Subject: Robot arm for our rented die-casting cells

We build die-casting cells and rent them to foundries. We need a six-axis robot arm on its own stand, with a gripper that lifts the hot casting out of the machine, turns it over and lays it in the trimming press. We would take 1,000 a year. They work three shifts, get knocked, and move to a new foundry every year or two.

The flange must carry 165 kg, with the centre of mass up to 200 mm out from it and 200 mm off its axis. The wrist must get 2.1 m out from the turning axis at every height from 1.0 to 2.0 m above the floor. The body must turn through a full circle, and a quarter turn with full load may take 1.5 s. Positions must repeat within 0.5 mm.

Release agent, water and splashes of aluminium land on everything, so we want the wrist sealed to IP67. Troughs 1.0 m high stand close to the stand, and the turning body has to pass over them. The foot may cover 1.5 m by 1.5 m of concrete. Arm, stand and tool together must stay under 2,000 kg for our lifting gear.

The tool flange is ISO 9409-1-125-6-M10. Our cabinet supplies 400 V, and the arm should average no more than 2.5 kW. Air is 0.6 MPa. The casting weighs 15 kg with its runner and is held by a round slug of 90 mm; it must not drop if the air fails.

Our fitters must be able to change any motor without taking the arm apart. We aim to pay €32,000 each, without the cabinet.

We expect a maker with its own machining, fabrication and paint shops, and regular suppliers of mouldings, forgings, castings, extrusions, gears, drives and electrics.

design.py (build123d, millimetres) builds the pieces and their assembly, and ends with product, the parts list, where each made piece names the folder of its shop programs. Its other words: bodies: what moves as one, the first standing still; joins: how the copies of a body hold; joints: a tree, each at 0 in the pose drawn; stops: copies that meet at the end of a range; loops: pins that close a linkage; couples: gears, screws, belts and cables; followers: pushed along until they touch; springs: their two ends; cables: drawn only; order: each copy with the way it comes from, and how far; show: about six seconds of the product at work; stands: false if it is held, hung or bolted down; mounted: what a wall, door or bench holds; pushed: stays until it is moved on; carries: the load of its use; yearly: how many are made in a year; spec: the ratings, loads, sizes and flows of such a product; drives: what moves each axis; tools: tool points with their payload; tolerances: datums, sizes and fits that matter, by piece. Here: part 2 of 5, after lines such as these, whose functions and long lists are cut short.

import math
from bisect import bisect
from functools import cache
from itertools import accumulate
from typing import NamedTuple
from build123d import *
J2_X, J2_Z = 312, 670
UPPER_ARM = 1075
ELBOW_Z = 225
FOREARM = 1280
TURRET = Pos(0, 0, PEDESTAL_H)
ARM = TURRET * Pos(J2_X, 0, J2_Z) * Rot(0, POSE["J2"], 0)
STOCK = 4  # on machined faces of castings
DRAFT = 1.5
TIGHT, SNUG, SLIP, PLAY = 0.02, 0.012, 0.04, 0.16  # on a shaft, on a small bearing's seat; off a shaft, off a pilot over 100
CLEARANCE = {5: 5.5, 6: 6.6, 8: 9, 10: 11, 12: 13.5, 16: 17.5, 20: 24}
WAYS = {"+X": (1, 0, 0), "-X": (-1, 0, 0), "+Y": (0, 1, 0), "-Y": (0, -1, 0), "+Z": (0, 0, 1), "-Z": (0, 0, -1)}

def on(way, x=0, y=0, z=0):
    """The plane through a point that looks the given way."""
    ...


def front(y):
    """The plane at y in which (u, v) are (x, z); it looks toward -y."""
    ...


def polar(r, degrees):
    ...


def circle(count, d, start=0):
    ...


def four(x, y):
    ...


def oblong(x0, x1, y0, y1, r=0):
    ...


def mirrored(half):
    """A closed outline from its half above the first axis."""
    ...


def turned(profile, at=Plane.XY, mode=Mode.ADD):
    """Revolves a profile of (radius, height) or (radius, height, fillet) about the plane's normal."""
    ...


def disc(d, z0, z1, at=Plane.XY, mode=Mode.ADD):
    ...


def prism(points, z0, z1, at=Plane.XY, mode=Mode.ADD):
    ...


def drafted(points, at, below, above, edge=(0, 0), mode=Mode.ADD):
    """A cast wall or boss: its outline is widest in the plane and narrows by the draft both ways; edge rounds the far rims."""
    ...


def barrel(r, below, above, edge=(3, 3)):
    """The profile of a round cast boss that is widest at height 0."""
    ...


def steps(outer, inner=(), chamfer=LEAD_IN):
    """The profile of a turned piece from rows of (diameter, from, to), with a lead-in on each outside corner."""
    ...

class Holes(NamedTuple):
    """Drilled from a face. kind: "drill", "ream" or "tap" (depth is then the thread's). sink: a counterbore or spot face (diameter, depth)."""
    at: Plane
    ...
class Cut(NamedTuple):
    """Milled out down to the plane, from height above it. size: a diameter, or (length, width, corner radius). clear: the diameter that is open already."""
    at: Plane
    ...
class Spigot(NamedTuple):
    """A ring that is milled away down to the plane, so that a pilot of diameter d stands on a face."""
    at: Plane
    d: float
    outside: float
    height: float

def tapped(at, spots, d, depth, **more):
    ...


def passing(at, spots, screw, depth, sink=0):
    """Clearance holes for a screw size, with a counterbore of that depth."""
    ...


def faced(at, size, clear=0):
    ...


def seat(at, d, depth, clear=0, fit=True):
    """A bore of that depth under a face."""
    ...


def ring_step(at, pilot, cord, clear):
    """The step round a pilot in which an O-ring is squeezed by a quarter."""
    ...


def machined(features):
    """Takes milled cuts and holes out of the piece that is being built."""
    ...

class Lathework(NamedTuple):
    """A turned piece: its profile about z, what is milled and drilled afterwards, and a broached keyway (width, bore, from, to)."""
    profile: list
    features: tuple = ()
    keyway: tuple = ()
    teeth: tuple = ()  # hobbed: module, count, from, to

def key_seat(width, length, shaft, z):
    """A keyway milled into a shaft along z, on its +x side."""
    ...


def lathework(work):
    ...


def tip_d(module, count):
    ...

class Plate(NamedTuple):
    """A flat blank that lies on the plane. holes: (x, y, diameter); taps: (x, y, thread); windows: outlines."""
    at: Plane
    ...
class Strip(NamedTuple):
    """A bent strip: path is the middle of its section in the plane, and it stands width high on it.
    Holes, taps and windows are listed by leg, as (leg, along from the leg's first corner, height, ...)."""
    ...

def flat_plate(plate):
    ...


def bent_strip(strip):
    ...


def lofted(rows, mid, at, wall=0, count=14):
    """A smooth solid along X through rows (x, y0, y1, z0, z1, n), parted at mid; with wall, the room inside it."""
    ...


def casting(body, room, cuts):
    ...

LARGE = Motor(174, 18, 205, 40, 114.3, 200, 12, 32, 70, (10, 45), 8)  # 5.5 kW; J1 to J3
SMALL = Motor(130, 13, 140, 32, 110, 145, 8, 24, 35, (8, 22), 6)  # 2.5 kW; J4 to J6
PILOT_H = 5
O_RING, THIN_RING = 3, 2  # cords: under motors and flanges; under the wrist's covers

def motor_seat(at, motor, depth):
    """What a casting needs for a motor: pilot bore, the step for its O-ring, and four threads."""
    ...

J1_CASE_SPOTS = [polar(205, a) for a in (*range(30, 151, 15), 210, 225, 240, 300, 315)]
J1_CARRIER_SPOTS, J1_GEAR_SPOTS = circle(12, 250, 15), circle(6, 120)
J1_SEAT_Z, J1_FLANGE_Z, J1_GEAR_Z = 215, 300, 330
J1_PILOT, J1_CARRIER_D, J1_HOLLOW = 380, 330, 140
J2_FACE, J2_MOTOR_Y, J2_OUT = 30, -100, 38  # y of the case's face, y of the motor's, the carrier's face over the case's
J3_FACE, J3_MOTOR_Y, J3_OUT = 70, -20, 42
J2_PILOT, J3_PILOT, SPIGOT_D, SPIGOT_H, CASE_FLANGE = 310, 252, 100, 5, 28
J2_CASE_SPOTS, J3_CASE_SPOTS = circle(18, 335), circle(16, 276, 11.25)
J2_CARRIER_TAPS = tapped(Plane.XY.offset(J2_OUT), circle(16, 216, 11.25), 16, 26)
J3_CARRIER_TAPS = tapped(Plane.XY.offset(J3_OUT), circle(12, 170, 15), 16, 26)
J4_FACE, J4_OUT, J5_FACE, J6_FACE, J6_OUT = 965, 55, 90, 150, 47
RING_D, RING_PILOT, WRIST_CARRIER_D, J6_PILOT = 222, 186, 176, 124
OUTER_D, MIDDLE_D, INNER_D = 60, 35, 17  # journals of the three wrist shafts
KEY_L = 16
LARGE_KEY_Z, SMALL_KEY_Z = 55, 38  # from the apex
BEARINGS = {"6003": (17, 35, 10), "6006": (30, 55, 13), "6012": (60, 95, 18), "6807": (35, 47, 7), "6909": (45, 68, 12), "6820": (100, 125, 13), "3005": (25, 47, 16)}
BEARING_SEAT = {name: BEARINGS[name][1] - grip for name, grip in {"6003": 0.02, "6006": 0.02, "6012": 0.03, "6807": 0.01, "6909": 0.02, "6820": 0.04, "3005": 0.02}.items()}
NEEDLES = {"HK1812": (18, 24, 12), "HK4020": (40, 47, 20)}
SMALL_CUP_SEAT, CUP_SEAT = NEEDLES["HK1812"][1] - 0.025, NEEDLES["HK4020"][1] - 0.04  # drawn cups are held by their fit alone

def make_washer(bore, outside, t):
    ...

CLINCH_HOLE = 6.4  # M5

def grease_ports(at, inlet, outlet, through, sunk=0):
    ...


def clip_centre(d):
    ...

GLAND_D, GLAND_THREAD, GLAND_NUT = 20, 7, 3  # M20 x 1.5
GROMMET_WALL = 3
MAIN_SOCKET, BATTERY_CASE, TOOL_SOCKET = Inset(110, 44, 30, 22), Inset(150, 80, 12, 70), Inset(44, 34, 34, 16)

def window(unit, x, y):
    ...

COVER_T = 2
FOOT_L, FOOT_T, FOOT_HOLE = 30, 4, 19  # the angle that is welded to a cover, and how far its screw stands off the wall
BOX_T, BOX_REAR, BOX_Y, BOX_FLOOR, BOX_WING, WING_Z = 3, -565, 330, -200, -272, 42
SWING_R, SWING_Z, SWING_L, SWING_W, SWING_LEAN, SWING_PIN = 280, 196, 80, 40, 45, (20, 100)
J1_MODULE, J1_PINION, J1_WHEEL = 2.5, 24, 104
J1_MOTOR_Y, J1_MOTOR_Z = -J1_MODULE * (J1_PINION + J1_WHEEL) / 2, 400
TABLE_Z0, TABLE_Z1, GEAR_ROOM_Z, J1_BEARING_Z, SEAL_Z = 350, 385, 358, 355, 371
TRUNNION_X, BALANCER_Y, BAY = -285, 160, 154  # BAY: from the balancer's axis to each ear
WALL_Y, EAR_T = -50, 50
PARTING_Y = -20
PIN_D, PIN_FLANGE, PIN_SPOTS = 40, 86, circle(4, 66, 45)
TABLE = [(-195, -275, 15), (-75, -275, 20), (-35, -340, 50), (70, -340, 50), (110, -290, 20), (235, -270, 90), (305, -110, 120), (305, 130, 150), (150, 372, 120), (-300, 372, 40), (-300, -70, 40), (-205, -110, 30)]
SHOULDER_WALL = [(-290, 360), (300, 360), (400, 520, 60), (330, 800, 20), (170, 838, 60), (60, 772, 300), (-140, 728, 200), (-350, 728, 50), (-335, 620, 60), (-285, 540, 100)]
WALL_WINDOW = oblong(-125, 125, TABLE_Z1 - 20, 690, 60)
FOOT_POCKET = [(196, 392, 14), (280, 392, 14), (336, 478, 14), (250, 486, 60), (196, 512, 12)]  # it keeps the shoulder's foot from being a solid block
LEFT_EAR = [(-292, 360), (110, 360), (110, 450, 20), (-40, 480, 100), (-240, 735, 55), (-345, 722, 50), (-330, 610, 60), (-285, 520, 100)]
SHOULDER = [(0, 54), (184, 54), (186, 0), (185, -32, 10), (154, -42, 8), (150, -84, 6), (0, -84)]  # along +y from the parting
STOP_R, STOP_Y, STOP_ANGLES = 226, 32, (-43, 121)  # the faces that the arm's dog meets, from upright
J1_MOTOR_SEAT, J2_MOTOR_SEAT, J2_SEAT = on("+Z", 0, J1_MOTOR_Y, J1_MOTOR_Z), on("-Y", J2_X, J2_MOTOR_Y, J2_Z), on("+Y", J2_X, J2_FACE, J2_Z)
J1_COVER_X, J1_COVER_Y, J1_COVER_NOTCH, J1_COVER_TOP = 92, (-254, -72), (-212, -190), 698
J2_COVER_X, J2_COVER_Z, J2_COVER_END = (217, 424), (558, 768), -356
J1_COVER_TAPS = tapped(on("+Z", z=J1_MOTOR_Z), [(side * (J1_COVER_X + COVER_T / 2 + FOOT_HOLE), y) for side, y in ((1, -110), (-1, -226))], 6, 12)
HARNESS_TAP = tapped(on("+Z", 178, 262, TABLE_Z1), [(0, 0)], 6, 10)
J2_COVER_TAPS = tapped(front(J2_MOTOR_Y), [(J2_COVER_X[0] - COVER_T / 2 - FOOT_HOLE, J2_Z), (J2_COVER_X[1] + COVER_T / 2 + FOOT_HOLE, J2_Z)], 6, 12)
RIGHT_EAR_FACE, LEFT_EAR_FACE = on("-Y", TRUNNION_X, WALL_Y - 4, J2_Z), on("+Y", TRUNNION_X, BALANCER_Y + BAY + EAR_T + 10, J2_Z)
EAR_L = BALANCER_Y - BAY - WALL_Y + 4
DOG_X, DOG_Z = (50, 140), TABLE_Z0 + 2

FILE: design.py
DOG_TAPS = tapped(on("-Z", z=DOG_Z), [(x, 272) for x in (DOG_X[0] + 20, DOG_X[1] - 20)], 8, 14)
BLOCK_X, BLOCK_Y, BLOCK_W, BLOCK_L = -172, -328, 116, 224  # the stop block under the table's rear corner
BLOCK_AT, BLOCK_SPOTS = on("-Z", BLOCK_X, BLOCK_Y, DOG_Z), [(-2, -76), (28, -76)]
BLOCK_TAPS = tapped(BLOCK_AT, BLOCK_SPOTS, 12, 20)
STRIKER_AT, STRIKER_SPOTS, STRIKER_W, STRIKER_L = on("-Z", SWING_R, 0, DOG_Z), [(0, y) for y in (-72, -48, 48, 72)], 44, 176
STRIKER_TAPS = tapped(STRIKER_AT, STRIKER_SPOTS, 12, 21)
TURRET_BOLTS = Holes(on("+Z", z=J1_MOTOR_Z), J1_CASE_SPOTS, CLEARANCE[12], J1_MOTOR_Z - J1_FLANGE_Z, sink=(20, 40))
J1_GREASE = grease_ports(on("+Z", z=TABLE_Z1), (-70, 95), (70, 95), 32, 2)
J2_GREASE = grease_ports(J2_MOTOR_SEAT, (0, 120), (0, -123), 38)


def stop_face(k):
    """The plane that a J2 stop pad lies on; it leans by the draft, as the arm's dog does."""
    turn = Pos(J2_X, PARTING_Y, J2_Z) * Rot(0, STOP_ANGLES[k], 0) * Rot(0, 0, -DRAFT if k else DRAFT)
    return Plane(turn * on("-X" if k else "+X", 0, STOP_Y - PARTING_Y, STOP_R).location)


STOP_TAPS = [tapped(stop_face(k), [(0, 0)], 6, 12) for k in (0, 1)]
TURRET_CUTS = [faced(on("-Z", z=J1_FLANGE_Z), 496, 360), seat(on("-Z", z=J1_FLANGE_Z), J1_PILOT, 16, 356),
               Cut(on("-Z", z=J1_BEARING_Z + 13), BEARING_SEAT["6820"], 14, 84, True),
               Cut(on("-Z", z=J1_BEARING_Z + 15), 112, 2, 84), Cut(on("-Z", z=SEAL_Z + 10), 100, 11, 84, True),
               Cut(on("-Z", sum(DOG_X) / 2, -310, DOG_Z), (DOG_X[1] - DOG_X[0] + 24, 110, 11), 3), DOG_TAPS, Cut(BLOCK_AT, (BLOCK_W + 8, BLOCK_L + 8, 40), 3), BLOCK_TAPS,
               Cut(STRIKER_AT, (STRIKER_W + 8, STRIKER_L + 24, 11), 3), STRIKER_TAPS,
               faced(on("+Z", 0, J1_MOTOR_Y - 10, J1_MOTOR_Z), (272, 198, 11)), *motor_seat(J1_MOTOR_SEAT, LARGE, 20),
               TURRET_BOLTS, J1_COVER_TAPS, HARNESS_TAP, *J1_GREASE,
               faced(J2_SEAT, 372, 290), seat(J2_SEAT, J2_PILOT, 60, 294), faced(J2_SEAT.offset(-60), J2_PILOT - 10, 254), tapped(J2_SEAT, J2_CASE_SPOTS, 12, 20),
               faced(J2_MOTOR_SEAT, 320, 70), *motor_seat(J2_MOTOR_SEAT, LARGE, 20), J2_COVER_TAPS, *J2_GREASE,
               *(f for ear in (RIGHT_EAR_FACE, LEFT_EAR_FACE) for f in (faced(ear, 116), seat(ear, PIN_D, EAR_L + 1), tapped(ear, PIN_SPOTS, 8, 14))), *STOP_TAPS]


@cache
def turret_body():
    wall_y = BALANCER_Y - BAY
    with BuildPart() as body:
        with BuildPart(mode=Mode.PRIVATE) as table:
            prism(TABLE, TABLE_Z0, TABLE_Z1)
            fillet(table.edges().filter_by(Axis.Z, reverse=True), 6)
        add(table.part)
        turned([(0, J1_FLANGE_Z - STOCK), (240, J1_FLANGE_Z - STOCK, 3), (244, TABLE_Z0 + 8, 4), (0, TABLE_Z0 + 8)])
        drafted(oblong(-130, 130, -264, PARTING_Y, 16), Plane.XY.offset(TABLE_Z1 - 8), 0, J1_MOTOR_Z + STOCK - TABLE_Z1 + 8)
        with BuildPart(mode=Mode.PRIVATE) as wall:
            drafted(SHOULDER_WALL, front(PARTING_Y), wall_y - 2 - PARTING_Y, PARTING_Y - WALL_Y, (10, 10))
            prism(WALL_WINDOW, -40, 40, front(PARTING_Y), Mode.SUBTRACT)
        add(wall.part)
        turned(SHOULDER, on("+Y", J2_X, PARTING_Y, J2_Z))
        drafted([(175, 362), (290, 362), (420, 560, 30), (175, 600, 30)], front(PARTING_Y - 1), 23, 50, (8, 14))  # the shoulder's foot
        drafted(FOOT_POCKET, front(J2_FACE), 0, J2_FACE - PARTING_Y + 12, (0, 8), Mode.SUBTRACT)
        drafted(LEFT_EAR, front(BALANCER_Y + BAY + 2), EAR_T - 6, 0, (12, 0))
        turned(barrel(52, PARTING_Y - WALL_Y + 4 + STOCK, wall_y - PARTING_Y), on("+Y", TRUNNION_X, PARTING_Y, J2_Z))
        turned(barrel(52, 0, EAR_L + STOCK), on("+Y", TRUNNION_X, BALANCER_Y + BAY, J2_Z))
        for k, side in enumerate((-1, 1)):  # lugs for the stop pads
            lug = [(0, 140, 8), (0, STOP_R + 29, 7), (side * 32, STOP_R + 29, 10), (side * 104, 140, 8)]
            with Locations(Pos(J2_X, 0, J2_Z) * Rot(0, STOP_ANGLES[k], 0)):
                drafted(lug, front(PARTING_Y), STOP_Y + 24 - PARTING_Y, 9, (3, 3))
        turned([(0, STOCK), (188, STOCK), (190, 40), (0, 40)], J2_SEAT, Mode.SUBTRACT)
    return body.part


@cache
def turret_rooms():
    with BuildPart() as gear_room:
        turned([(0, J1_FLANGE_Z - 40), (186, J1_FLANGE_Z - 40), (184, GEAR_ROOM_Z, 10), (44, GEAR_ROOM_Z), (44, TABLE_Z1 + 30), (0, TABLE_Z1 + 30)])
        disc(80, J1_FLANGE_Z + 6 - J1_MOTOR_Z, 20, J1_MOTOR_SEAT)
    with BuildPart() as reducer_room:
        turned([(0, 35), (150, 35), (151, 0), (151, -56, 4), (132, -56, 4), (130, -100, 8), (39, -102), (37, -170), (0, -170)], J2_SEAT)
    return [gear_room.part, reducer_room.part]


def make_turret():
    return casting(turret_body(), turret_rooms(), TURRET_CUTS)


J1_TEETH = 22
CENTRE_GEAR = Lathework(steps([(96 - SLIP, -4, 0), (tip_d(J1_MODULE, J1_WHEEL), 0, J1_TEETH), (106, J1_TEETH, J1_BEARING_Z - J1_GEAR_Z), (100 + TIGHT, J1_BEARING_Z - J1_GEAR_Z, J1_BEARING_Z - J1_GEAR_Z + 13)],
                              [(84, -4, J1_BEARING_Z - J1_GEAR_Z + 13)]), [passing(Plane.XY.offset(J1_TEETH), J1_GEAR_SPOTS, 6, J1_TEETH, 7)], teeth=(J1_MODULE, J1_WHEEL, 0, J1_TEETH))
J1_PINION_END = -LARGE.shaft_length - 0.5
J1_PINION_WORK = Lathework(steps([(tip_d(J1_MODULE, J1_PINION), J1_PINION_END, J1_PINION_END + J1_TEETH + 2), (50, J1_PINION_END + J1_TEETH + 2, -PILOT_H - 1)], [(LARGE.shaft, J1_PINION_END, -PILOT_H - 1)]),
                           keyway=(10, LARGE.shaft, J1_PINION_END, -PILOT_H - 1), teeth=(J1_MODULE, J1_PINION, J1_PINION_END, J1_PINION_END + J1_TEETH + 2))


END_WASHERS = {motor: Plate(Plane.XY, [(*p, d / 2) for p in four(d / 2, d / 2)], 3, [(0, 0, CLEARANCE[motor.end_screw])]) for motor, d in ((LARGE, 44), (SMALL, 32))}


def make_large_end_washer():
    return flat_plate(END_WASHERS[LARGE])


def make_small_end_washer():
    return flat_plate(END_WASHERS[SMALL])


def make_centre_gear():
    return lathework(CENTRE_GEAR)


def make_j1_pinion():
    return lathework(J1_PINION_WORK)


J1_COVER_H = J1_COVER_TOP - J1_MOTOR_Z
J1_COVER_WALL = Strip(Plane.XY.offset(J1_MOTOR_Z), [(J1_COVER_X, J1_COVER_Y[1]), (J1_COVER_X, J1_COVER_Y[0]), (-J1_COVER_X, J1_COVER_Y[0]), (-J1_COVER_X, J1_COVER_NOTCH[1] + COVER_T / 2)], J1_COVER_H, COVER_T)
J1_COVER_WING = Strip(Plane.XY.offset(J1_MOTOR_Z + 35), [(-J1_COVER_X - COVER_T / 2, J1_COVER_NOTCH[1]), J1_COVER_NOTCH, (J1_COVER_NOTCH[0], J1_COVER_Y[1])], J1_COVER_H - 35, COVER_T)
J1_COVER_LID = Plate(Plane.XY.offset(J1_COVER_TOP), [(J1_COVER_X + 1, J1_COVER_Y[1]), (J1_COVER_X + 1, J1_COVER_Y[0] - 1, 4), (-J1_COVER_X - 1, J1_COVER_Y[0] - 1, 4), (-J1_COVER_X - 1, J1_COVER_NOTCH[1] - 1),
                                                     (J1_COVER_NOTCH[0] - 1, J1_COVER_NOTCH[1] - 1, 4), (J1_COVER_NOTCH[0] - 1, J1_COVER_Y[1])], COVER_T)
J2_COVER_PATH = [(J2_COVER_X[0], J2_COVER_Z[0]), (J2_COVER_X[0], J2_COVER_Z[1]), (J2_COVER_X[1] - 30, J2_COVER_Z[1]), (J2_COVER_X[1], J2_COVER_Z[1] - 30),
                 (J2_COVER_X[1], J2_COVER_Z[0] + 30), (J2_COVER_X[1] - 30, J2_COVER_Z[0])]
J2_COVER_WALL = Strip(front(J2_MOTOR_Y), J2_COVER_PATH, J2_MOTOR_Y - J2_COVER_END, COVER_T)
J2_COVER_LID = Plate(front(J2_COVER_END), [(x + math.copysign(1, x - J2_X), z + math.copysign(1, z - J2_Z), 3) for x, z in J2_COVER_PATH], COVER_T)
DOG_T = 6
# the dog points to the zero of J1
J1_DOG = Strip(on("+X", DOG_X[0]), [(-258, DOG_Z - DOG_T / 2), (-408, DOG_Z - DOG_T / 2), (-408, DOG_Z - 42)], DOG_X[1] - DOG_X[0], DOG_T, holes=[(0, y - 258, x - DOG_X[0], CLEARANCE[8]) for x, y in DOG_TAPS.spots])


def make_j1_cover_wall():
    return bent_strip(J1_COVER_WALL)


def make_j1_cover_wing():
    return bent_strip(J1_COVER_WING)


def make_j1_cover_lid():
    return flat_plate(J1_COVER_LID)


def make_j2_cover_wall():
    return bent_strip(J2_COVER_WALL)


def make_j2_cover_lid():
    return flat_plate(J2_COVER_LID)


def make_j1_dog():
    return bent_strip(J1_DOG)


BLOCK_H = 52
BLOCK_CUTS = [faced(on("-Z"), (BLOCK_W + 24, BLOCK_L + 24, 11)), passing(Plane.XY.offset(BLOCK_H), BLOCK_SPOTS, 12, BLOCK_H, 14)]


@cache
def stop_block_body():
    with BuildPart() as body:
        drafted(oblong(-BLOCK_W / 2, BLOCK_W / 2, -BLOCK_L / 2, BLOCK_L / 2, 38), Plane.XY.offset(BLOCK_H / 2), BLOCK_H / 2 + STOCK, BLOCK_H / 2, (20, 10))
    return body.part


def make_j1_stop_block():
    """It meets a post on the pedestal where a cell has to limit J1; z runs down from the table."""
    return casting(stop_block_body(), [], BLOCK_CUTS)


STRIKER_FOOT, STRIKER_H, STRIKER_TIP, STRIKER_BEVEL = 22, 111, 15, 8
STRIKER_OUTLINE = mirrored([(-STOCK, STRIKER_L / 2, 2), (STRIKER_FOOT + 3, STRIKER_L / 2, 4), (STRIKER_FOOT + 3, 29, 11), (66, STRIKER_TIP, 30),
                            (STRIKER_H - STRIKER_BEVEL, STRIKER_TIP, 3), (STRIKER_H, STRIKER_TIP - STRIKER_BEVEL, 3)])
STRIKER_CUTS = [faced(on("-X"), (STRIKER_L + 24, STRIKER_W + 24, 11)), passing(on("+X", STRIKER_FOOT + 3), [(y, x) for x, y in STRIKER_SPOTS], 12, STRIKER_FOOT + 3, 3)]


@cache
def striker_body():
    with BuildPart() as body:
        drafted(STRIKER_OUTLINE, Plane.XY, STRIKER_W / 2, STRIKER_W / 2)
    return body.part


def make_j1_striker():
    """It hangs under the front of the table, and its bevels lie on the swing stop; x runs down from the table."""
    return casting(striker_body(), [], STRIKER_CUTS)


# ================================================================ upper arm
CRANK = 215  # the balancer's pin, behind J2
EYE_W, EYE_R, LUG_Y = 42, 42, (BALANCER_Y - 60, BALANCER_Y + 60)
ARM_MID, ARM_WALL, ARM_DOG = 190, 10, 31
ARM_AT = Plane((0, 0, 0), x_dir=(0, 0, 1), z_dir=(0, 1, 0))
# along the arm; rear, front; inner side, outer side; fullness
ARM_ROWS = [(30, -185, 194, 82, 262, 4.4), (160, -140, 204, 78, 280, 5), (310, -92, 206, 82, 290, 5), (480, -70, 194, 100, 288, 5), (660, -50, 178, 114, 274, 5),
            (840, -68, 156, 120, 256, 5), (970, -112, 138, 126, 238, 4.2), (1060, -135, 132, 128, 230, 3.6)]
J2_HUB_Y, J3_HUB_Y = J2_FACE + J2_OUT, J3_FACE + J3_OUT
J2_WEB, J3_WEB = 38, 33
J2_HUB = [(0, J2_HUB_Y - STOCK), (138, J2_HUB_Y - STOCK), (140, 74, 3), (201, 74, 14), (205, ARM_MID), (202, 260, 28), (0, 260)]
J3_HUB = [(0, J3_HUB_Y - STOCK), (110, J3_HUB_Y - STOCK), (112, 116, 3), (164, 116, 12), (166, ARM_MID), (164, 244, 20), (0, 244)]
HATCH_X, HATCH_Z, HATCH_Y = 50, (470, 750), 286
HATCH_TAPS = tapped(on("+Y", HATCH_X, HATCH_Y, sum(HATCH_Z) / 2), four(68, 120), 6, 12)
CORE_HOLES = [(70, 308), (94, 786)]
ARM_PAD, ARM_PAD_H = oblong(26, 122, 452, 588, 10), 5  # raised on the inner side
J2_HUB_FACE, J3_HUB_FACE, LUG_FACE = on("-Y", y=J2_HUB_Y), on("-Y", 0, J3_HUB_Y, UPPER_ARM), on("+Y", -CRANK, LUG_Y[1])
J2_HUB_BOLTS, J3_HUB_BOLTS = on("+Y", y=J2_HUB_Y + J2_WEB), on("+Y", 0, J3_HUB_Y + J3_WEB, UPPER_ARM)
J2_HUB_HOLES = Holes(J2_HUB_BOLTS.offset(3), J2_CARRIER_TAPS.spots, CLEARANCE[16], J2_WEB + 3, sink=(28, 3))
J3_HUB_HOLES = Holes(J3_HUB_BOLTS.offset(3), J3_CARRIER_TAPS.spots, CLEARANCE[16], J3_WEB + 3, sink=(28, 3))
ARM_CUTS = [faced(J2_HUB_FACE, 296), seat(J2_HUB_FACE, SPIGOT_D, SPIGOT_H + 1), faced(J3_HUB_FACE, 240), seat(J3_HUB_FACE, SPIGOT_D, SPIGOT_H + 1),
            J2_HUB_HOLES, J3_HUB_HOLES, Cut(on("+Y", HATCH_X, HATCH_Y, sum(HATCH_Z) / 2), (196, 310, 11), 8), HATCH_TAPS,
            Cut(LUG_FACE, 100, 60), seat(LUG_FACE, PIN_D, LUG_Y[1] - LUG_Y[0] - 8), tapped(LUG_FACE, PIN_SPOTS, 8, 14)]
# the rear and the front wall are thicker where they meet the elbow's stop pads
STOP_BACKING = [[(-56, 770), (-42, 830, 40), (-88, 980), (-200, 980), (-200, 770)], [(154, 810), (127, 870, 40), (108, 980), (200, 980), (200, 810)]]
EYE_SLOT = oblong(-CRANK - 110, -CRANK + 54, -165, 165)


@cache
def upper_arm_body():
    with BuildPart() as body:
        add(lofted(ARM_ROWS, ARM_MID, ARM_AT, -ARM_PAD_H))
        drafted(ARM_PAD, front(ARM_MID - 60), 0, 60, mode=Mode.INTERSECT)
        add(lofted(ARM_ROWS, ARM_MID, ARM_AT))
        turned(J2_HUB, on("+Y"))
        turned(J3_HUB, on("+Y", z=UPPER_ARM))
        drafted([(-170, -105), (-CRANK - 50, -42, 48), (-CRANK - 50, 42, 48), (-170, 105)], front(ARM_MID - 2), LUG_Y[1] + STOCK - ARM_MID + 2, ARM_MID - 2 - LUG_Y[0], (3, 8))
        drafted(oblong(HATCH_X - 86, HATCH_X + 86, HATCH_Z[0] - 3, HATCH_Z[1] + 3, 16), front(240), HATCH_Y + STOCK - 240, 0)
        with Locations(Rot(0, ARM_DOG, 0)):  # the dog that meets the turret's stop pads
            with BuildPart(mode=Mode.PRIVATE) as dog:
                drafted(oblong(-39.5, 39.5, 196.5, 251.5, 8), front(106), 0, 102, (0, 5))
            add(dog.part)
        prism(EYE_SLOT, -EYE_W / 2 - 2, EYE_W / 2 + 2, front(BALANCER_Y), Mode.SUBTRACT)
        drafted([(-140, -88, 20), *[(*polar(172, a), 140) for a in range(-120, 121, 30)], (-140, 88, 20)], front(300), 0, 300 - J2_HUB_Y - J2_WEB - 2, (0, 12), Mode.SUBTRACT)
        turned([(0, J3_HUB_Y + J3_WEB + 2), (128, J3_HUB_Y + J3_WEB + 2, 12), (132, 270), (0, 270)], on("+Y", z=UPPER_ARM), Mode.SUBTRACT)
    return body.part


@cache
def upper_arm_room():
    with BuildPart() as room:
        add(lofted(ARM_ROWS, ARM_MID, ARM_AT, ARM_WALL))
        prism(oblong(-300, 300, 112, UPPER_ARM - 100), -400, 0, front(0), Mode.INTERSECT)
        disc(390, 0, 400, on("+Y"), Mode.SUBTRACT)  # the rims of the hubs
        disc(300, 0, 400, on("+Y", z=UPPER_ARM), Mode.SUBTRACT)
        prism(oblong(-50, 50, 150, 262), -108, 0, Plane(Rot(0, ARM_DOG, 0) * front(0).location), Mode.SUBTRACT)  # backing for the dog
        for backing in STOP_BACKING:
            prism(backing, -400, 0, front(0), Mode.SUBTRACT)
        for spot in HATCH_TAPS.spots:
            disc(22, -24, 20, Plane(HATCH_TAPS.at.location * Pos(*spot)), Mode.SUBTRACT)  # and for the hatch's screws
        drafted(oblong(HATCH_X - 50, HATCH_X + 50, HATCH_Z[0] - 104, HATCH_Z[1] + 87, 42), front(215), 115, 0)
        for x, z in CORE_HOLES:
            turned(barrel(24, 0, 130), on("-Y", x, ARM_MID - 20, z))
    return room.part


def make_upper_arm():
    return casting(upper_arm_body(), upper_arm_room(), ARM_CUTS)


HARNESS_D = 36
HATCH_CLIPS = [(clip_centre(HARNESS_D)[0], along) for along in (90, -130)]  # they hold the harness under the hatch, and off its upper edge
ARM_HATCH = Plate(HATCH_TAPS.at, oblong(-82, 82, -140, 140, 12), 6, [(*p, CLEARANCE[6]) for p in HATCH_TAPS.spots], [(*p, 6) for p in HATCH_CLIPS])


def make_arm_hatch():
    return flat_plate(ARM_HATCH)


def pin(length, seated):
    """A hard pin under a screwed flange; z = 0 is under the flange."""
    return Lathework(steps([(PIN_D - 0.01, -length, 0), (PIN_FLANGE, 0, 12)], chamfer=1), [passing(Plane.XY.offset(12), PIN_SPOTS, 8, 12, seated)])


TRUNNION_PIN, CRANK_PIN = pin(EAR_L + 21, 8), pin(LUG_Y[1] - LUG_Y[0] - 10, 8)


def make_trunnion_pin():
    return lathework(TRUNNION_PIN)


def make_crank_pin():
    return lathework(CRANK_PIN)


# ================================================================ balancer; x runs from the trunnions to the eye
CAN_R, CAN_BORE, CAN_REAR, CAN_FRONT, CAN_BOSS = 138, 250, -180, 262, BAY - 0.5
PLATE_T, LOBE_T, LOBE_SPOTS = 25, 48, circle(4, 310, 45)
ROD_D, ROD_THREAD, EYE_SHANK = 40, 24, 72
SEAT_AT, SEAT_DISH = 522, 14  # from the eye to the spring seat's face, and from that face to the rod's shoulder
# 61 N/mm in all: 9.3 kN upright, 21.6 kN and 4.6 kN m at full lean. To unpin the balancer, a forked spacer goes between eye and guide with the arm upright
SPRINGS = {"Outer spring": (20, 240, 6.25, 575), "Middle spring": (17, 192, 7.75, 555), "Inner spring": (14, 150, 9.75, 525)}  # wire, outside, active coils, free length
CRANK_PIN_AT = (ARM * Pos(-CRANK, BALANCER_Y, 0)).position
TRUNNION_AT = (TURRET * Pos(TRUNNION_X, BALANCER_Y, J2_Z)).position
EYE_X = (CRANK_PIN_AT - TRUNNION_AT).length
BALANCER = Plane(TRUNNION_AT, x_dir=CRANK_PIN_AT - TRUNNION_AT, z_dir=(CRANK_PIN_AT - TRUNNION_AT).cross(Vector(0, 1, 0))).location
SPRING_STEP = 4  # each smaller spring stands in a deeper recess of the front plate, and on a higher step of the seat
SPRING_L = CAN_FRONT - (EYE_X - SEAT_AT)
CAN_FACE, CAN_BACK = on("+X", CAN_FRONT), on("-X", CAN_REAR)
CAN_TAPS, LID_TAPS = tapped(CAN_FACE, LOBE_SPOTS, 16, 28, through=LOBE_T), tapped(CAN_BACK, circle(4, 110, 45), 6, 9, through=20)
CAN_CUTS = [faced(CAN_FACE, 380, 230), CAN_TAPS, faced(CAN_BACK, 170, 70), LID_TAPS,
            *(f for way in "+-" for face in [on(way + "Y", y=float(way + "1") * CAN_BOSS)] for f in (faced(face, 110), seat(face, CUP_SEAT, 22)))]
LOBED = [p for a in range(45, 360, 90) for p in ((*polar(144, a - 30), 100), (*polar(184, a), 24), (*polar(144, a + 30), 100))]


@cache
def can_body():
    with BuildPart() as body:
        turned([(0, CAN_REAR - STOCK), (70, CAN_REAR - STOCK), (72, CAN_REAR + 3), (CAN_R, CAN_REAR + 9, 32), (CAN_R, CAN_FRONT), (0, CAN_FRONT)], on("+X"))
        with BuildPart(mode=Mode.PRIVATE) as lobes:
            prism(LOBED, CAN_FRONT - LOBE_T, CAN_FRONT + STOCK, on("+X"))
        add(lobes.part)
        turned(barrel(48, CAN_BOSS + STOCK, CAN_BOSS + STOCK), on("+Y"))
    return body.part


@cache
def can_room():
    with BuildPart() as room:
        turned([(0, CAN_REAR - 50), (40, CAN_REAR - 50), (40, CAN_REAR + 16), (CAN_BORE / 2, CAN_REAR + 21, 18), (CAN_BORE / 2, CAN_FRONT + 60), (0, CAN_FRONT + 60)], on("+X"))
    return room.part


def make_balancer_can():
    return casting(can_body(), can_room(), CAN_CUTS)


GUIDE_D, SEAT_T = 60, 24
FRONT_PLATE = Plate(Plane.XY, LOBED, PLATE_T, [(0, 0, GUIDE_D - 10)])
FRONT_PLATE_CUTS = [*(seat(on("-Z", z=k * SPRING_STEP), SPRINGS[name][1] + 3, SPRING_STEP, GUIDE_D - 10, False) for k, name in enumerate(("Middle spring", "Inner spring"))),
                    seat(Plane.XY.offset(PLATE_T), GUIDE_D, PLATE_T + 0.5, GUIDE_D - 10),
                    passing(Plane.XY.offset(PLATE_T), LOBE_SPOTS, 16, PLATE_T, 8)]
ROD_GUIDE = Lathework(steps([(GUIDE_D - 2, -130, -PLATE_T), (GUIDE_D + 0.08, -PLATE_T, 0), (84, 0, 10)], [(ROD_D + 0.1, -130, 10)]))  # pressing it in takes half of the play
ROD_L = SEAT_AT - SEAT_DISH - EYE_SHANK
ROD = Lathework(steps([(ROD_THREAD, -SEAT_T - 24, 0), (ROD_D, 0, ROD_L), (ROD_THREAD, ROD_L, ROD_L + 32)], chamfer=1.5))
SPRING_PILOTS = [outside - 2 * wire - 1 for wire, outside, *_ in SPRINGS.values()]
SPRING_SEAT = Lathework(steps([(214, -16, -7), (244, -7, 0), (SPRING_PILOTS[0], 0, SPRING_STEP), (SPRING_PILOTS[1], SPRING_STEP, 2 * SPRING_STEP), (SPRING_PILOTS[2], 2 * SPRING_STEP, 28)],
                              [(56, -16, SEAT_DISH - SEAT_T), (ROD_THREAD + 0.5, SEAT_DISH - SEAT_T, SEAT_DISH), (ROD_D + 1, SEAT_DISH, 28)], 1))
EYE_OUTLINE = mirrored([(EYE_R, EYE_R, EYE_R - 0.5), (-28, EYE_R, 40), (-60, 24, 12), (-EYE_SHANK, 24)])
EYE_CUTS = [seat(Plane.XY.offset(EYE_W / 2), CUP_SEAT, EYE_W + 0.5), tapped(on("-X", -EYE_SHANK), [(0, 0)], ROD_THREAD, 29, pitch=2, sink=(25, 6))]
CAN_LID = Plate(Plane.XY, [(*p, 66) for p in four(66, 66)], 5, [(*p, CLEARANCE[6]) for p in LID_TAPS.spots])


def make_front_plate():
    return casting(flat_plate(FRONT_PLATE), [], FRONT_PLATE_CUTS)


def make_rod_guide():
    return lathework(ROD_GUIDE)


def make_rod():
    return lathework(ROD)


def make_spring_seat():
    return lathework(SPRING_SEAT)


def make_rod_eye():
    with BuildPart() as eye:
        prism(EYE_OUTLINE, -EYE_W / 2, EYE_W / 2)
        machined(EYE_CUTS)
    return eye.part


def make_can_lid():
    return flat_plate(CAN_LID)


def make_spring(name):
    wire, outside, *_ = SPRINGS[name]
    return make_washer(outside - 2 * wire, outside, SPRING_L)


def make_outer_spring():
    return make_spring("Outer spring")


def make_middle_spring():
    return make_spring("Middle spring")


def make_inner_spring():
    return make_spring("Inner spring")


# ================================================================ elbow
MODULE, PINION, WHEEL, J6_WHEEL, FACE_W = 2, 30, 80, 58, 15
MOTOR_X, GEARBOX_X, FOREARM_X = 100, 124, 215  # the motors' face, the gearbox's floor, the forearm's face
# for each wrist motor: its angle round the forearm's axis, the teeth of its wheel, where the teeth begin, and the way its plugs point
WRIST_DRIVES = {"J4": (217, WHEEL, 165, 180), "J5": (143, WHEEL, 146, 180), "J6": (60, J6_WHEEL, 126, 270)}
MOTOR_SPOTS = {j: polar(MODULE * (PINION + wheel) / 2, angle) for j, (angle, wheel, *_) in WRIST_DRIVES.items()}
MOTOR_SEATS = {j: on("-X", MOTOR_X, y, ELBOW_Z + z) for j, (y, z) in MOTOR_SPOTS.items()}
FOREARM_SEAT, J3_SEAT, J3_MOTOR_SEAT = on("+X", FOREARM_X, 0, ELBOW_Z), on("+Y", y=J3_FACE), on("-Y", y=J3_MOTOR_Y)
FOREARM_SPOTS, FOREARM_PILOT = circle(12, 248), 200
DECK_Z, DECK_T = 380, 6
DECK_TAPS = tapped(on("+Z", 166, -18, DECK_Z), four(33, 40), 8, 14)
HOOD_X, HOOD_Y = (-94, 126), -272
HOOD_TAPS = tapped(on("+X", HOOD_X[1]), [(-186, 120), (-186, 325)], 6, 12)
SOCKET_BLOCK_X, SOCKET_BLOCK_Z = 238, (-86, 50)
PANEL = on("-Y", 180, -116, sum(SOCKET_BLOCK_Z) / 2)
PANEL_TAPS = tapped(PANEL, four(43, 53), 6, 12)
SPARE_PORT = tapped(on("+X", SOCKET_BLOCK_X, -78, 6), [(0, 0)], GLAND_D, 10, pitch=1.5, through=30, sink=(32, 3))
PANEL_INLET = tapped(on("-Z", PANEL.origin.X, -76, SOCKET_BLOCK_Z[0]), [(0, 0)], GLAND_D, 10, pitch=1.5, through=32, sink=(32, 3))
# mounting faces for the user's equipment: an upright pad with two threads, and a round boss with one
PAD_Y, ELBOW_PAD, ELBOW_BOSS = -148, (176, 212), (157, 286)
ELBOW_PAD_TAPS, ELBOW_BOSS_TAP = tapped(on("-Y", ELBOW_PAD[0], PAD_Y, ELBOW_PAD[1]), [(0, -29), (0, 29)], 8, 12), tapped(on("-Y", ELBOW_BOSS[0], PAD_Y, ELBOW_BOSS[1]), [(0, 0)], 10, 12)
GEARBOX_R, LOBE_R, RIB_T, RIB_Y = 122, 49, 18, (-56, 2, 58)
J3_GREASE = grease_ports(on("-Z", 0, 8, -158), (-14, 0), (14, 0), 60)
ELBOW_GREASE = grease_ports(on("+Y", 162, GEARBOX_R, ELBOW_Z), (0, -26), (0, -52), 54, 18)
# A horn on the gearbox's far side stands where the upper arm never passes. Its two pads meet the arm 2 degrees past either end of J3, and the harness crosses the joint in its corner
HORN_X, HORN_Z, HORN_T, HORN_TOP, HORN_PAD_Y = (108, 214), (127, 226), 38, 216, 170
HORN = [(HORN_X[0], HORN_Z[1], 3), (HORN_X[1], HORN_Z[1], 24), (HORN_X[1], HORN_Z[0], 3), (HORN_X[1] - HORN_T, HORN_Z[0], 3), (HORN_X[1] - HORN_T, HORN_Z[1] - HORN_T, 3), (HORN_X[0], HORN_Z[1] - HORN_T, 3)]
HORN_TAPS = [tapped(at, [(0, 0)], 6, 12) for at in (on("-X", HORN_X[0], HORN_PAD_Y, HORN_Z[1] - HORN_T / 2), on("-Z", HORN_X[1] - HORN_T / 2, HORN_PAD_Y, HORN_Z[0]))]
RIM_FLAT, CLIP_BOSS = -38, oblong(-74, -24, 120, 160, 6)  # the harness passes a flat on the gearbox's rim, and ends over a boss on the shoulder of J3
ELBOW_CLIP_TAPS = [tapped(at, [(0, 0)], 6, 12) for at in (on("-X", HORN_X[1] - HORN_T, HORN_TOP - 11, 175), Plane(Pos(-39, 10, 160) * Rot(-DRAFT, 0, 0) * Pos(0, 26)))]
ELBOW_CUTS = [faced(J3_SEAT, 318, 230), seat(J3_SEAT, J3_PILOT, 55, 236), faced(J3_SEAT.offset(-55), J3_PILOT - 10, 150), tapped(J3_SEAT, J3_CASE_SPOTS, 12, 25),
              faced(J3_MOTOR_SEAT, (182, 244, 25), 70), *motor_seat(J3_MOTOR_SEAT, LARGE, 20),
              faced(FOREARM_SEAT, 296, 170), ring_step(FOREARM_SEAT, FOREARM_PILOT, O_RING, 170), seat(FOREARM_SEAT, FOREARM_PILOT, 7, 170), tapped(FOREARM_SEAT, FOREARM_SPOTS, 12, 23, through=27),
              Cut(on("+X", GEARBOX_X - 10, 0, ELBOW_Z), BEARING_SEAT["6003"], 10, 0, True), Cut(on("+X", GEARBOX_X - 12, 0, ELBOW_Z), 29, 2),
              *(seat(at.offset(STOCK), 72, WRIST_DRIVES[j][2] + FACE_W + 5 - MOTOR_X + STOCK, 72 - 2 * STOCK, False) for j, at in MOTOR_SEATS.items()),
              *(faced(at, (SMALL.side + 2, SMALL.side + 24, 25), 72) for at in MOTOR_SEATS.values()), *(f for at in MOTOR_SEATS.values() for f in motor_seat(at, SMALL, 14)),
              faced(DECK_TAPS.at, (124, 190, 11)), DECK_TAPS, *(faced(Plane(HOOD_TAPS.at.location * Pos(*p)), 32) for p in HOOD_TAPS.spots), HOOD_TAPS,
              faced(PANEL, (140, 160, 11), 60), PANEL_TAPS, SPARE_PORT, PANEL_INLET,
              faced(ELBOW_PAD_TAPS.at, (44, 112, 11)), ELBOW_PAD_TAPS, faced(ELBOW_BOSS_TAP.at, 36), ELBOW_BOSS_TAP, faced(J3_GREASE[0].at, (70, 40, 11)), *J3_GREASE, *ELBOW_GREASE,
              *HORN_TAPS, *ELBOW_CLIP_TAPS]

@cache
def elbow_body():
    with BuildPart() as body:
        turned([(0, J3_MOTOR_Y - STOCK), (112, J3_MOTOR_Y - STOCK, 4), (118, -12, 6), (156, -6, 12), (158, 10), (156, J3_FACE + STOCK, 2), (0, J3_FACE + STOCK)], on("+Y"))
        drafted(oblong(-32, 32, -162, -140, 6), front(10), 16, 20)
        drafted([(-205, 96, 14), (-160, 84, 10), (50, 84), (111, 216, 30), (111, 373, 14), (-160, 373, 10), (-205, 350, 14), (-205, 300, 14), (-168, 280, 14), (-168, 168, 14), (-205, 146, 14)],
                on("+X", MOTOR_X - STOCK), 0, HOOD_X[1] - MOTOR_X + STOCK - 2, (0, 3))
        for y, z in HOOD_TAPS.spots:
            turned(barrel(13, 0, 20 + STOCK, (0, 2)), on("+X", HOOD_X[1] - 20, y, z))
        axis = on("+X", 0, 0, ELBOW_Z)
        turned([(0, 120), (146, 120), (145, 140, 7), (GEARBOX_R + 1, 141, 8), (GEARBOX_R, 190, 8), (139, 196, 5), (140, FOREARM_X + STOCK, 2), (0, FOREARM_X + STOCK)], axis)
        prism(oblong(GEARBOX_R - 4, 150, -86, 86), 120, 152, Plane(axis.location * Rot(0, 0, RIM_FLAT)), Mode.SUBTRACT)
        prism(HORN, -HORN_TOP, -70, front(0))
        drafted(CLIP_BOSS, front(10), 58, 6)
        for joint, (y, z) in MOTOR_SPOTS.items():  # a lobe over each pinion
            turned(barrel(LOBE_R, 0, WRIST_DRIVES[joint][2] + FACE_W + 16 - 120, (0, 11)), on("+X", 120, y, ELBOW_Z + z))
        drafted(oblong(107, 209, -76, 40, 14), Plane.XY.offset(315), 0, DECK_Z + STOCK - 315)
        drafted(oblong(-21, 21, -44, 14, 12), DECK_TAPS.at.offset(STOCK), 48, 0, (8, 0), Mode.SUBTRACT)  # it thins the pad under the deck plate
        drafted(oblong(ELBOW_PAD[0] - 17, ELBOW_PAD[0] + 17, ELBOW_PAD[1] - 50, ELBOW_PAD[1] + 50, 14), front(-100), 0, -100 - PAD_Y + STOCK)
        turned(barrel(15, 0, -110 - PAD_Y + STOCK, (0, 2)), on("-Y", ELBOW_BOSS[0], -110, ELBOW_BOSS[1]))
        drafted(oblong(118, 146, ELBOW_Z - 50, ELBOW_Z + 44, 10), front(-120), 0, 47, (0, 7))  # it stiffens the motors' plate between the lobes
        drafted(oblong(MOTOR_X, 124, 0, 130, 6), front(-20), 86, 92, (5, 5))  # the neck from the shoulder of J3 to the gearbox, and its ribs
        for y in RIB_Y:
            drafted([(112, 20, 6), (168, 20, 6), (176, 72, 40), (200, 112, 6), (112, 126, 6)], front(y), RIB_T / 2, RIB_T / 2, (4, 4))
        drafted(oblong(MOTOR_X + 2, SOCKET_BLOCK_X, *SOCKET_BLOCK_Z, 22), front(-70), 54, -70 - PANEL.origin.Y + STOCK, (20, 3))
        turned([(0, STOCK), (161, STOCK), (162, 30), (0, 30)], J3_SEAT, Mode.SUBTRACT)
    return body.part


@cache
def elbow_rooms():
    with BuildPart() as reducer_room:
        turned([(0, 35), (121, 35), (122, 0), (122, -51, 4), (80, -51, 4), (78, -64, 6), (39, -66), (37, -130), (0, -130)], J3_SEAT)
    with BuildPart() as gearbox:
        turned([(0, GEARBOX_X), (88, GEARBOX_X, 3), (91, FOREARM_X + 50), (0, FOREARM_X + 50)], on("+X", 0, 0, ELBOW_Z))
        for joint, (y, z) in MOTOR_SPOTS.items():
            disc(72 - 2 * STOCK, MOTOR_X - 12, WRIST_DRIVES[joint][2] + FACE_W + 6, on("+X", 0, y, ELBOW_Z + z))
    with BuildPart() as sockets:
        prism(oblong(PANEL.origin.X - 37, PANEL.origin.X + 37, SOCKET_BLOCK_Z[0] + 22, SOCKET_BLOCK_Z[1] - 22, 14), 32, 160, front(0))
    return [reducer_room.part, gearbox.part, sockets.part]


def make_elbow_housing():
    return casting(elbow_body(), elbow_rooms(), ELBOW_CUTS)


PANEL_INSETS = [(0, 24), (0, -24)]
SOCKET_PANEL = Plate(Plane.XY, oblong(-52, 52, -62, 62, 12), BOX_T, [*((*p, CLEARANCE[6]) for p in PANEL_TAPS.spots), *((x + u, y, CLINCH_HOLE) for x, y in PANEL_INSETS for u, _ in TOOL_SOCKET.spots())],
                     windows=[oblong(*window(TOOL_SOCKET, x, y)) for x, y in PANEL_INSETS])


def make_socket_panel():
    return flat_plate(SOCKET_PANEL)


def pinion(joint):
    """In its motor's frame. The end screw and its washer lie in a counterbore."""
    z1 = MOTOR_X - WRIST_DRIVES[joint][2]
    z0, floor = z1 - FACE_W - 1, -SMALL.shaft_length - 0.5
    return Lathework(steps([(tip_d(MODULE, PINION), z0, z1), (48, z1, -PILOT_H - 1)], [(36, z0, floor), (SMALL.shaft, floor, -PILOT_H - 1)]),
                     keyway=(8, SMALL.shaft, floor, -PILOT_H - 1), teeth=(MODULE, PINION, z0, z1))


def wheel(count, bore, key, hub, length):
    return Lathework(steps([(tip_d(MODULE, count), 0, FACE_W), (hub, FACE_W, length)], [(bore, 0, length)]), keyway=(key, bore, 0, length), teeth=(MODULE, count, 0, FACE_W))


PINIONS = {j: pinion(j) for j in WRIST_DRIVES}
J5_WHEEL_BORE = MIDDLE_D + SNUG - TIGHT  # it shares its journal with a bearing
WHEELS = {"J4": wheel(WHEEL, OUTER_D, 6, 72, FOREARM_X - 6 - WRIST_DRIVES["J4"][2]), "J5": wheel(WHEEL, J5_WHEEL_BORE, 6, 39, FACE_W + 4), "J6": wheel(J6_WHEEL, INNER_D, 5, 30, FACE_W + 4.5)}


def make_j4_pinion():
    return lathework(PINIONS["J4"])


def make_j5_pinion():
    return lathework(PINIONS["J5"])


def make_j6_pinion():
    return lathework(PINIONS["J6"])


def make_j4_wheel():
    return lathework(WHEELS["J4"])


def make_j5_wheel():
    return lathework(WHEELS["J5"])


def make_j6_wheel():
    return lathework(WHEELS["J6"])


class Shaft(NamedTuple):
    """A drive shaft from ground stock, along z in the elbow's x: journals and bores as (diameter, from, to), keys as (width, place)."""
    d: float
    bore: float
    journals: list
    bores: list
    keys: list

    def ends(self):
        return self.journals[0][1], self.journals[-1][2]

    def key_seats(self):
        return [key_seat(width, KEY_L, round(d), z) for (width, z), (d, *_) in zip(self.keys, self.journals)]


OUTER_X, MIDDLE_X, INNER_X = WRIST_DRIVES["J4"][2], WRIST_DRIVES["J5"][2], GEARBOX_X - 10
MIDDLE_END, OUTER_END = FOREARM - 32, J4_FACE + 28
# Three grease rooms lie along the shafts: the elbow's gearbox, the reducer of J4, and the wrist. Lip seals and sealed bearings part them and keep the forearm dry
NOSE_SEAL, SHAFT_SEAL, CORE_SEAL = (OUTER_D, 80, 8), (MIDDLE_D, 47, 7), (18, 24, 4)  # on the outer, the middle and the inner shaft: bore, outside, width
NOSE_WALL_X, NOSE_SEAL_X, SHAFT_SEAL_X = (905, 921), 912, OUTER_END - SHAFT_SEAL[2]
CUP_L = NEEDLES["HK1812"][2]
OUTER_SHAFT = Shaft(61, 46, [(OUTER_D + TIGHT, OUTER_X, FOREARM_X + 14), (OUTER_D - SLIP, NOSE_WALL_X[0], OUTER_END)],
                    [(BEARING_SEAT["6807"], OUTER_X, OUTER_X + 7), (SHAFT_SEAL[1], SHAFT_SEAL_X, OUTER_END)], [(6, OUTER_X + 22), (6, J4_FACE + 8)])
MIDDLE_SHAFT = Shaft(36, 23, [(MIDDLE_D + SNUG, MIDDLE_X, OUTER_X + 7), (MIDDLE_D - SLIP, SHAFT_SEAL_X - 6, MIDDLE_END)],
                     [(SMALL_CUP_SEAT, MIDDLE_X, MIDDLE_X + CUP_L + CORE_SEAL[2]), (SMALL_CUP_SEAT, MIDDLE_END - CUP_L - CORE_SEAL[2], MIDDLE_END)], [(6, MIDDLE_X + 10), (6, FOREARM - LARGE_KEY_Z)])
INNER_SHAFT = Shaft(18, 0, [(INNER_D + SNUG, INNER_X, MIDDLE_X - 0.5), (INNER_D - SLIP, FOREARM + 19, FOREARM + 52)], [], [(5, MIDDLE_X - 10), (5, FOREARM + SMALL_KEY_Z)])


# a bush in the middle shaft halves the inner shaft's span, which would whirl at its top speed of 1,870 rpm; with it, from 7,000.
# The room round it, between the inner shaft's two seals, is packed with grease
STEADY_X, STEADY_L = 690, 20
STEADY_BUSH = Lathework(steps([(MIDDLE_SHAFT.bore - 0.2, 0, STEADY_L)], [(INNER_SHAFT.d + 0.1, 0, STEADY_L)]))


def make_steady_bush():
    return lathework(STEADY_BUSH)


def drive_shaft(shaft):
    with BuildPart() as piece:
        disc(shaft.d, shaft.journals[0][2], shaft.journals[1][1])
        for journal in shaft.journals:
            disc(*journal)
        for bore in [(shaft.bore, *shaft.ends())] * bool(shaft.bore) + shaft.bores:
            disc(*bore, mode=Mode.SUBTRACT)
        machined(shaft.key_seats())
    return piece.part


def make_outer_shaft():
    return drive_shaft(OUTER_SHAFT)


def make_middle_shaft():
    return drive_shaft(MIDDLE_SHAFT)


def make_inner_shaft():
    return drive_shaft(INNER_SHAFT)


# hood over the four motors, deck plate and valve box
HOOD_TOP = DECK_Z - 3
HOOD_PATH = [(-108, HOOD_TOP), (-196, HOOD_TOP), (HOOD_Y, 326), (HOOD_Y, -105), (-228, -152), (-70, -152)]
HOOD_WALL = Strip(on("+X", HOOD_X[0]), HOOD_PATH, HOOD_X[1] - HOOD_X[0], COVER_T)
HOOD_RIM = [(y - 1 if y < -190 else y, z + math.copysign(1, z - 100), 3) for y, z in HOOD_PATH]
HOOD_REAR = Plate(on("+X", HOOD_X[0] - COVER_T), [*HOOD_RIM, (-70, 30, 30), (-108, 80, 30), (-108, 215, 30), (95, 250, 20), (95, HOOD_TOP + 1, 3)][1:], COVER_T)
HOOD_FRONT = Plate(HOOD_TAPS.at, [(-172, HOOD_TOP + 1, 3), *HOOD_RIM[1:5], (-140, -153, 3), (-140, 70, 10), (-172, 80, 10)], COVER_T, [(*p, CLEARANCE[6]) for p in HOOD_TAPS.spots])
DECK_X, DECK_Y, DECK_FOOT = (-118, 243), (-114, 104), 160
VALVE_X, VALVE_Y, VALVE_Z = (-222, DECK_X[0] - DECK_T / 2), (-154, 100), (200, 444)
VALVE_FEET, VALVE_AT = (-80, 60), (-20, 290)
THICK_CONDUIT, THIN_CONDUIT, CONDUIT_OUT, SPARE_OUT, SUPPLY_IN = 32, 22, (74, 414), (34, 412), (-180, -10)
# two screws inside the valve box are reached through plugged holes in its rear wall: one holds the box's top, one the hood's rear
INNER_FOOT, BOSS_AT, ACCESS_D = (VALVE_Y[1] - FOOT_HOLE, 340), (-70, 345), 12
BOSS_L = HOOD_X[0] - COVER_T - DECK_X[0] - DECK_T / 2
HOOD_BOSS = Lathework(steps([(18, 0, BOSS_L)]), [tapped(Plane.XY.offset(BOSS_L), [(0, 0)], 6, 12)])
DECK_SPOTS = [*((y, VALVE_Z[0] - COVER_T / 2 - FOOT_HOLE) for y in VALVE_FEET), INNER_FOOT, *((VALVE_AT[0], VALVE_AT[1] + z) for z in (-18, 18))]
DECK_MID = DECK_Z + DECK_T / 2
DECK_W, DECK_LIP = DECK_Y[1] - VALVE_Y[0], 30  # its upright leg is as wide as the valve box, which it closes
DECK = Strip(front(DECK_Y[1]), [(DECK_X[1], DECK_MID), (DECK_X[0], DECK_MID), (DECK_X[0], DECK_FOOT)], DECK_W, DECK_T,
             holes=[*((0, DECK_X[1] - DECK_TAPS.at.origin.X - x, DECK_Y[1] - DECK_TAPS.at.origin.Y - y, CLEARANCE[8]) for x, y in DECK_TAPS.spots), (1, DECK_MID - BOSS_AT[1], DECK_Y[1] - BOSS_AT[0], CLEARANCE[6])],
             taps=[(1, DECK_MID - z, DECK_Y[1] - y, 6) for y, z in DECK_SPOTS],
             windows=[(0, -1, 92, -1, 50), (0, -1, DECK_X[1] - DECK_X[0] - DECK_LIP, DECK_Y[1] - DECK_Y[0], DECK_W + 1)])
VALVE_BOX_WALL = Strip(front(VALVE_Y[1]), [(VALVE_X[1] - 2, DECK_Z + 8), (VALVE_X[1] - 2, VALVE_Z[1]), (VALVE_X[0], VALVE_Z[1]), (VALVE_X[0], VALVE_Z[0]), (VALVE_X[1], VALVE_Z[0])], VALVE_Y[1] - VALVE_Y[0], COVER_T,
                       holes=[*((0, z - DECK_Z - 8, VALVE_Y[1] - y, d + 2 * GROMMET_WALL) for (y, z), d in ((CONDUIT_OUT, THICK_CONDUIT), (SPARE_OUT, THIN_CONDUIT))),
                              *((2, VALVE_Z[1] - z, VALVE_Y[1] - y, ACCESS_D) for y, z in (INNER_FOOT, BOSS_AT)), (3, SUPPLY_IN[0] - VALVE_X[0], VALVE_Y[1] - SUPPLY_IN[1], GLAND_D + 0.3)])
GLANDS = [(-200, 416), (-156, 414), (-158, 366), (-190, 281), (-188, 232)]
VALVE_SIDE = oblong(VALVE_X[0] - 1, VALVE_X[1] - 1, VALVE_Z[0] - 1, VALVE_Z[1] + 1, 3)
GLAND_PLATE = Plate(front(VALVE_Y[0]), VALVE_SIDE, COVER_T, [(*p, GLAND_D + 0.3) for p in GLANDS])
VALVE_BOX_END = Plate(front(VALVE_Y[1] + COVER_T), VALVE_SIDE, COVER_T)


def make_hood_wall():
    return bent_strip(HOOD_WALL)


def make_hood_rear():
    return flat_plate(HOOD_REAR)


def make_hood_front():
    return flat_plate(HOOD_FRONT)


def make_hood_boss():
    return lathework(HOOD_BOSS)


def make_deck_plate():
    return bent_strip(DECK)


def make_valve_box_wall():
    return bent_strip(VALVE_BOX_WALL)


def make_gland_plate():
    return flat_plate(GLAND_PLATE)


def make_valve_box_end():
    return flat_plate(VALVE_BOX_END)


def make_solenoid_valve():
    with BuildPart() as valve:
        prism(oblong(-35, 35, -27, 27, 2), 0, 26)
        prism(oblong(35, 80, -14, 14, 3), 1, 34)
        for x in (-20, 0, 20):
            disc(15, 26, 40, Plane((x, 0, 0)) if x else Plane.XY)
        machined([passing(Plane.XY.offset(26), [(0, -18), (0, 18)], 6, 26, 7)])
    return valve.part


# ================================================================ forearm; its x is the elbow's
FOREARM_FLANGE, FOREARM_WALL, RAIL_Z = 20, 13, 88
FOREARM_ROWS = [(238, 106), (262, 100), (300, 89), (350, 82), (450, 79), (650, 74), (840, 70), (880, 74), (915, 92), (945, 109)]  # x, radius
FOREARM_REAR, FLANGE_BACK, FOREARM_NOSE = on("-X", FOREARM_X), on("+X", FOREARM_X + FOREARM_FLANGE), on("+X", J4_FACE)
PAD_X = (408, 580, 746)
PAD_TAPS = [tapped(on("+Z", x, 0, RAIL_Z), [(0, -18), (0, 18)], 8, 15) for x in (PAD_X[0], PAD_X[2])]
FOREARM_TURNED = [faced(FOREARM_REAR.offset(6), 286, 80), Spigot(FOREARM_REAR, FOREARM_PILOT - PLAY, 296, 6), seat(on("-X", FOREARM_X - 6), BEARING_SEAT["6012"], BEARINGS["6012"][2], 80),
                  faced(FOREARM_NOSE, 240, 170), seat(FOREARM_NOSE, RING_PILOT, 22, 156), Cut(on("+X", NOSE_SEAL_X), NOSE_SEAL[1], 12, 70, True), Spigot(FLANGE_BACK, 224, 296, 4)]
J4_GREASE = [grease_ports(on(way, 928, 0, 106 * WAYS[way][2]), (0, 0), (0, 0), 32, 12)[k] for k, way in enumerate(("-Z", "+Z"))]  # in below, out above
KEEPER_TAPS = tapped(FOREARM_REAR.offset(6), circle(3, 120), 6, 15)  # three washers keep the outer shaft's bearing in its seat when the aluminium is warm
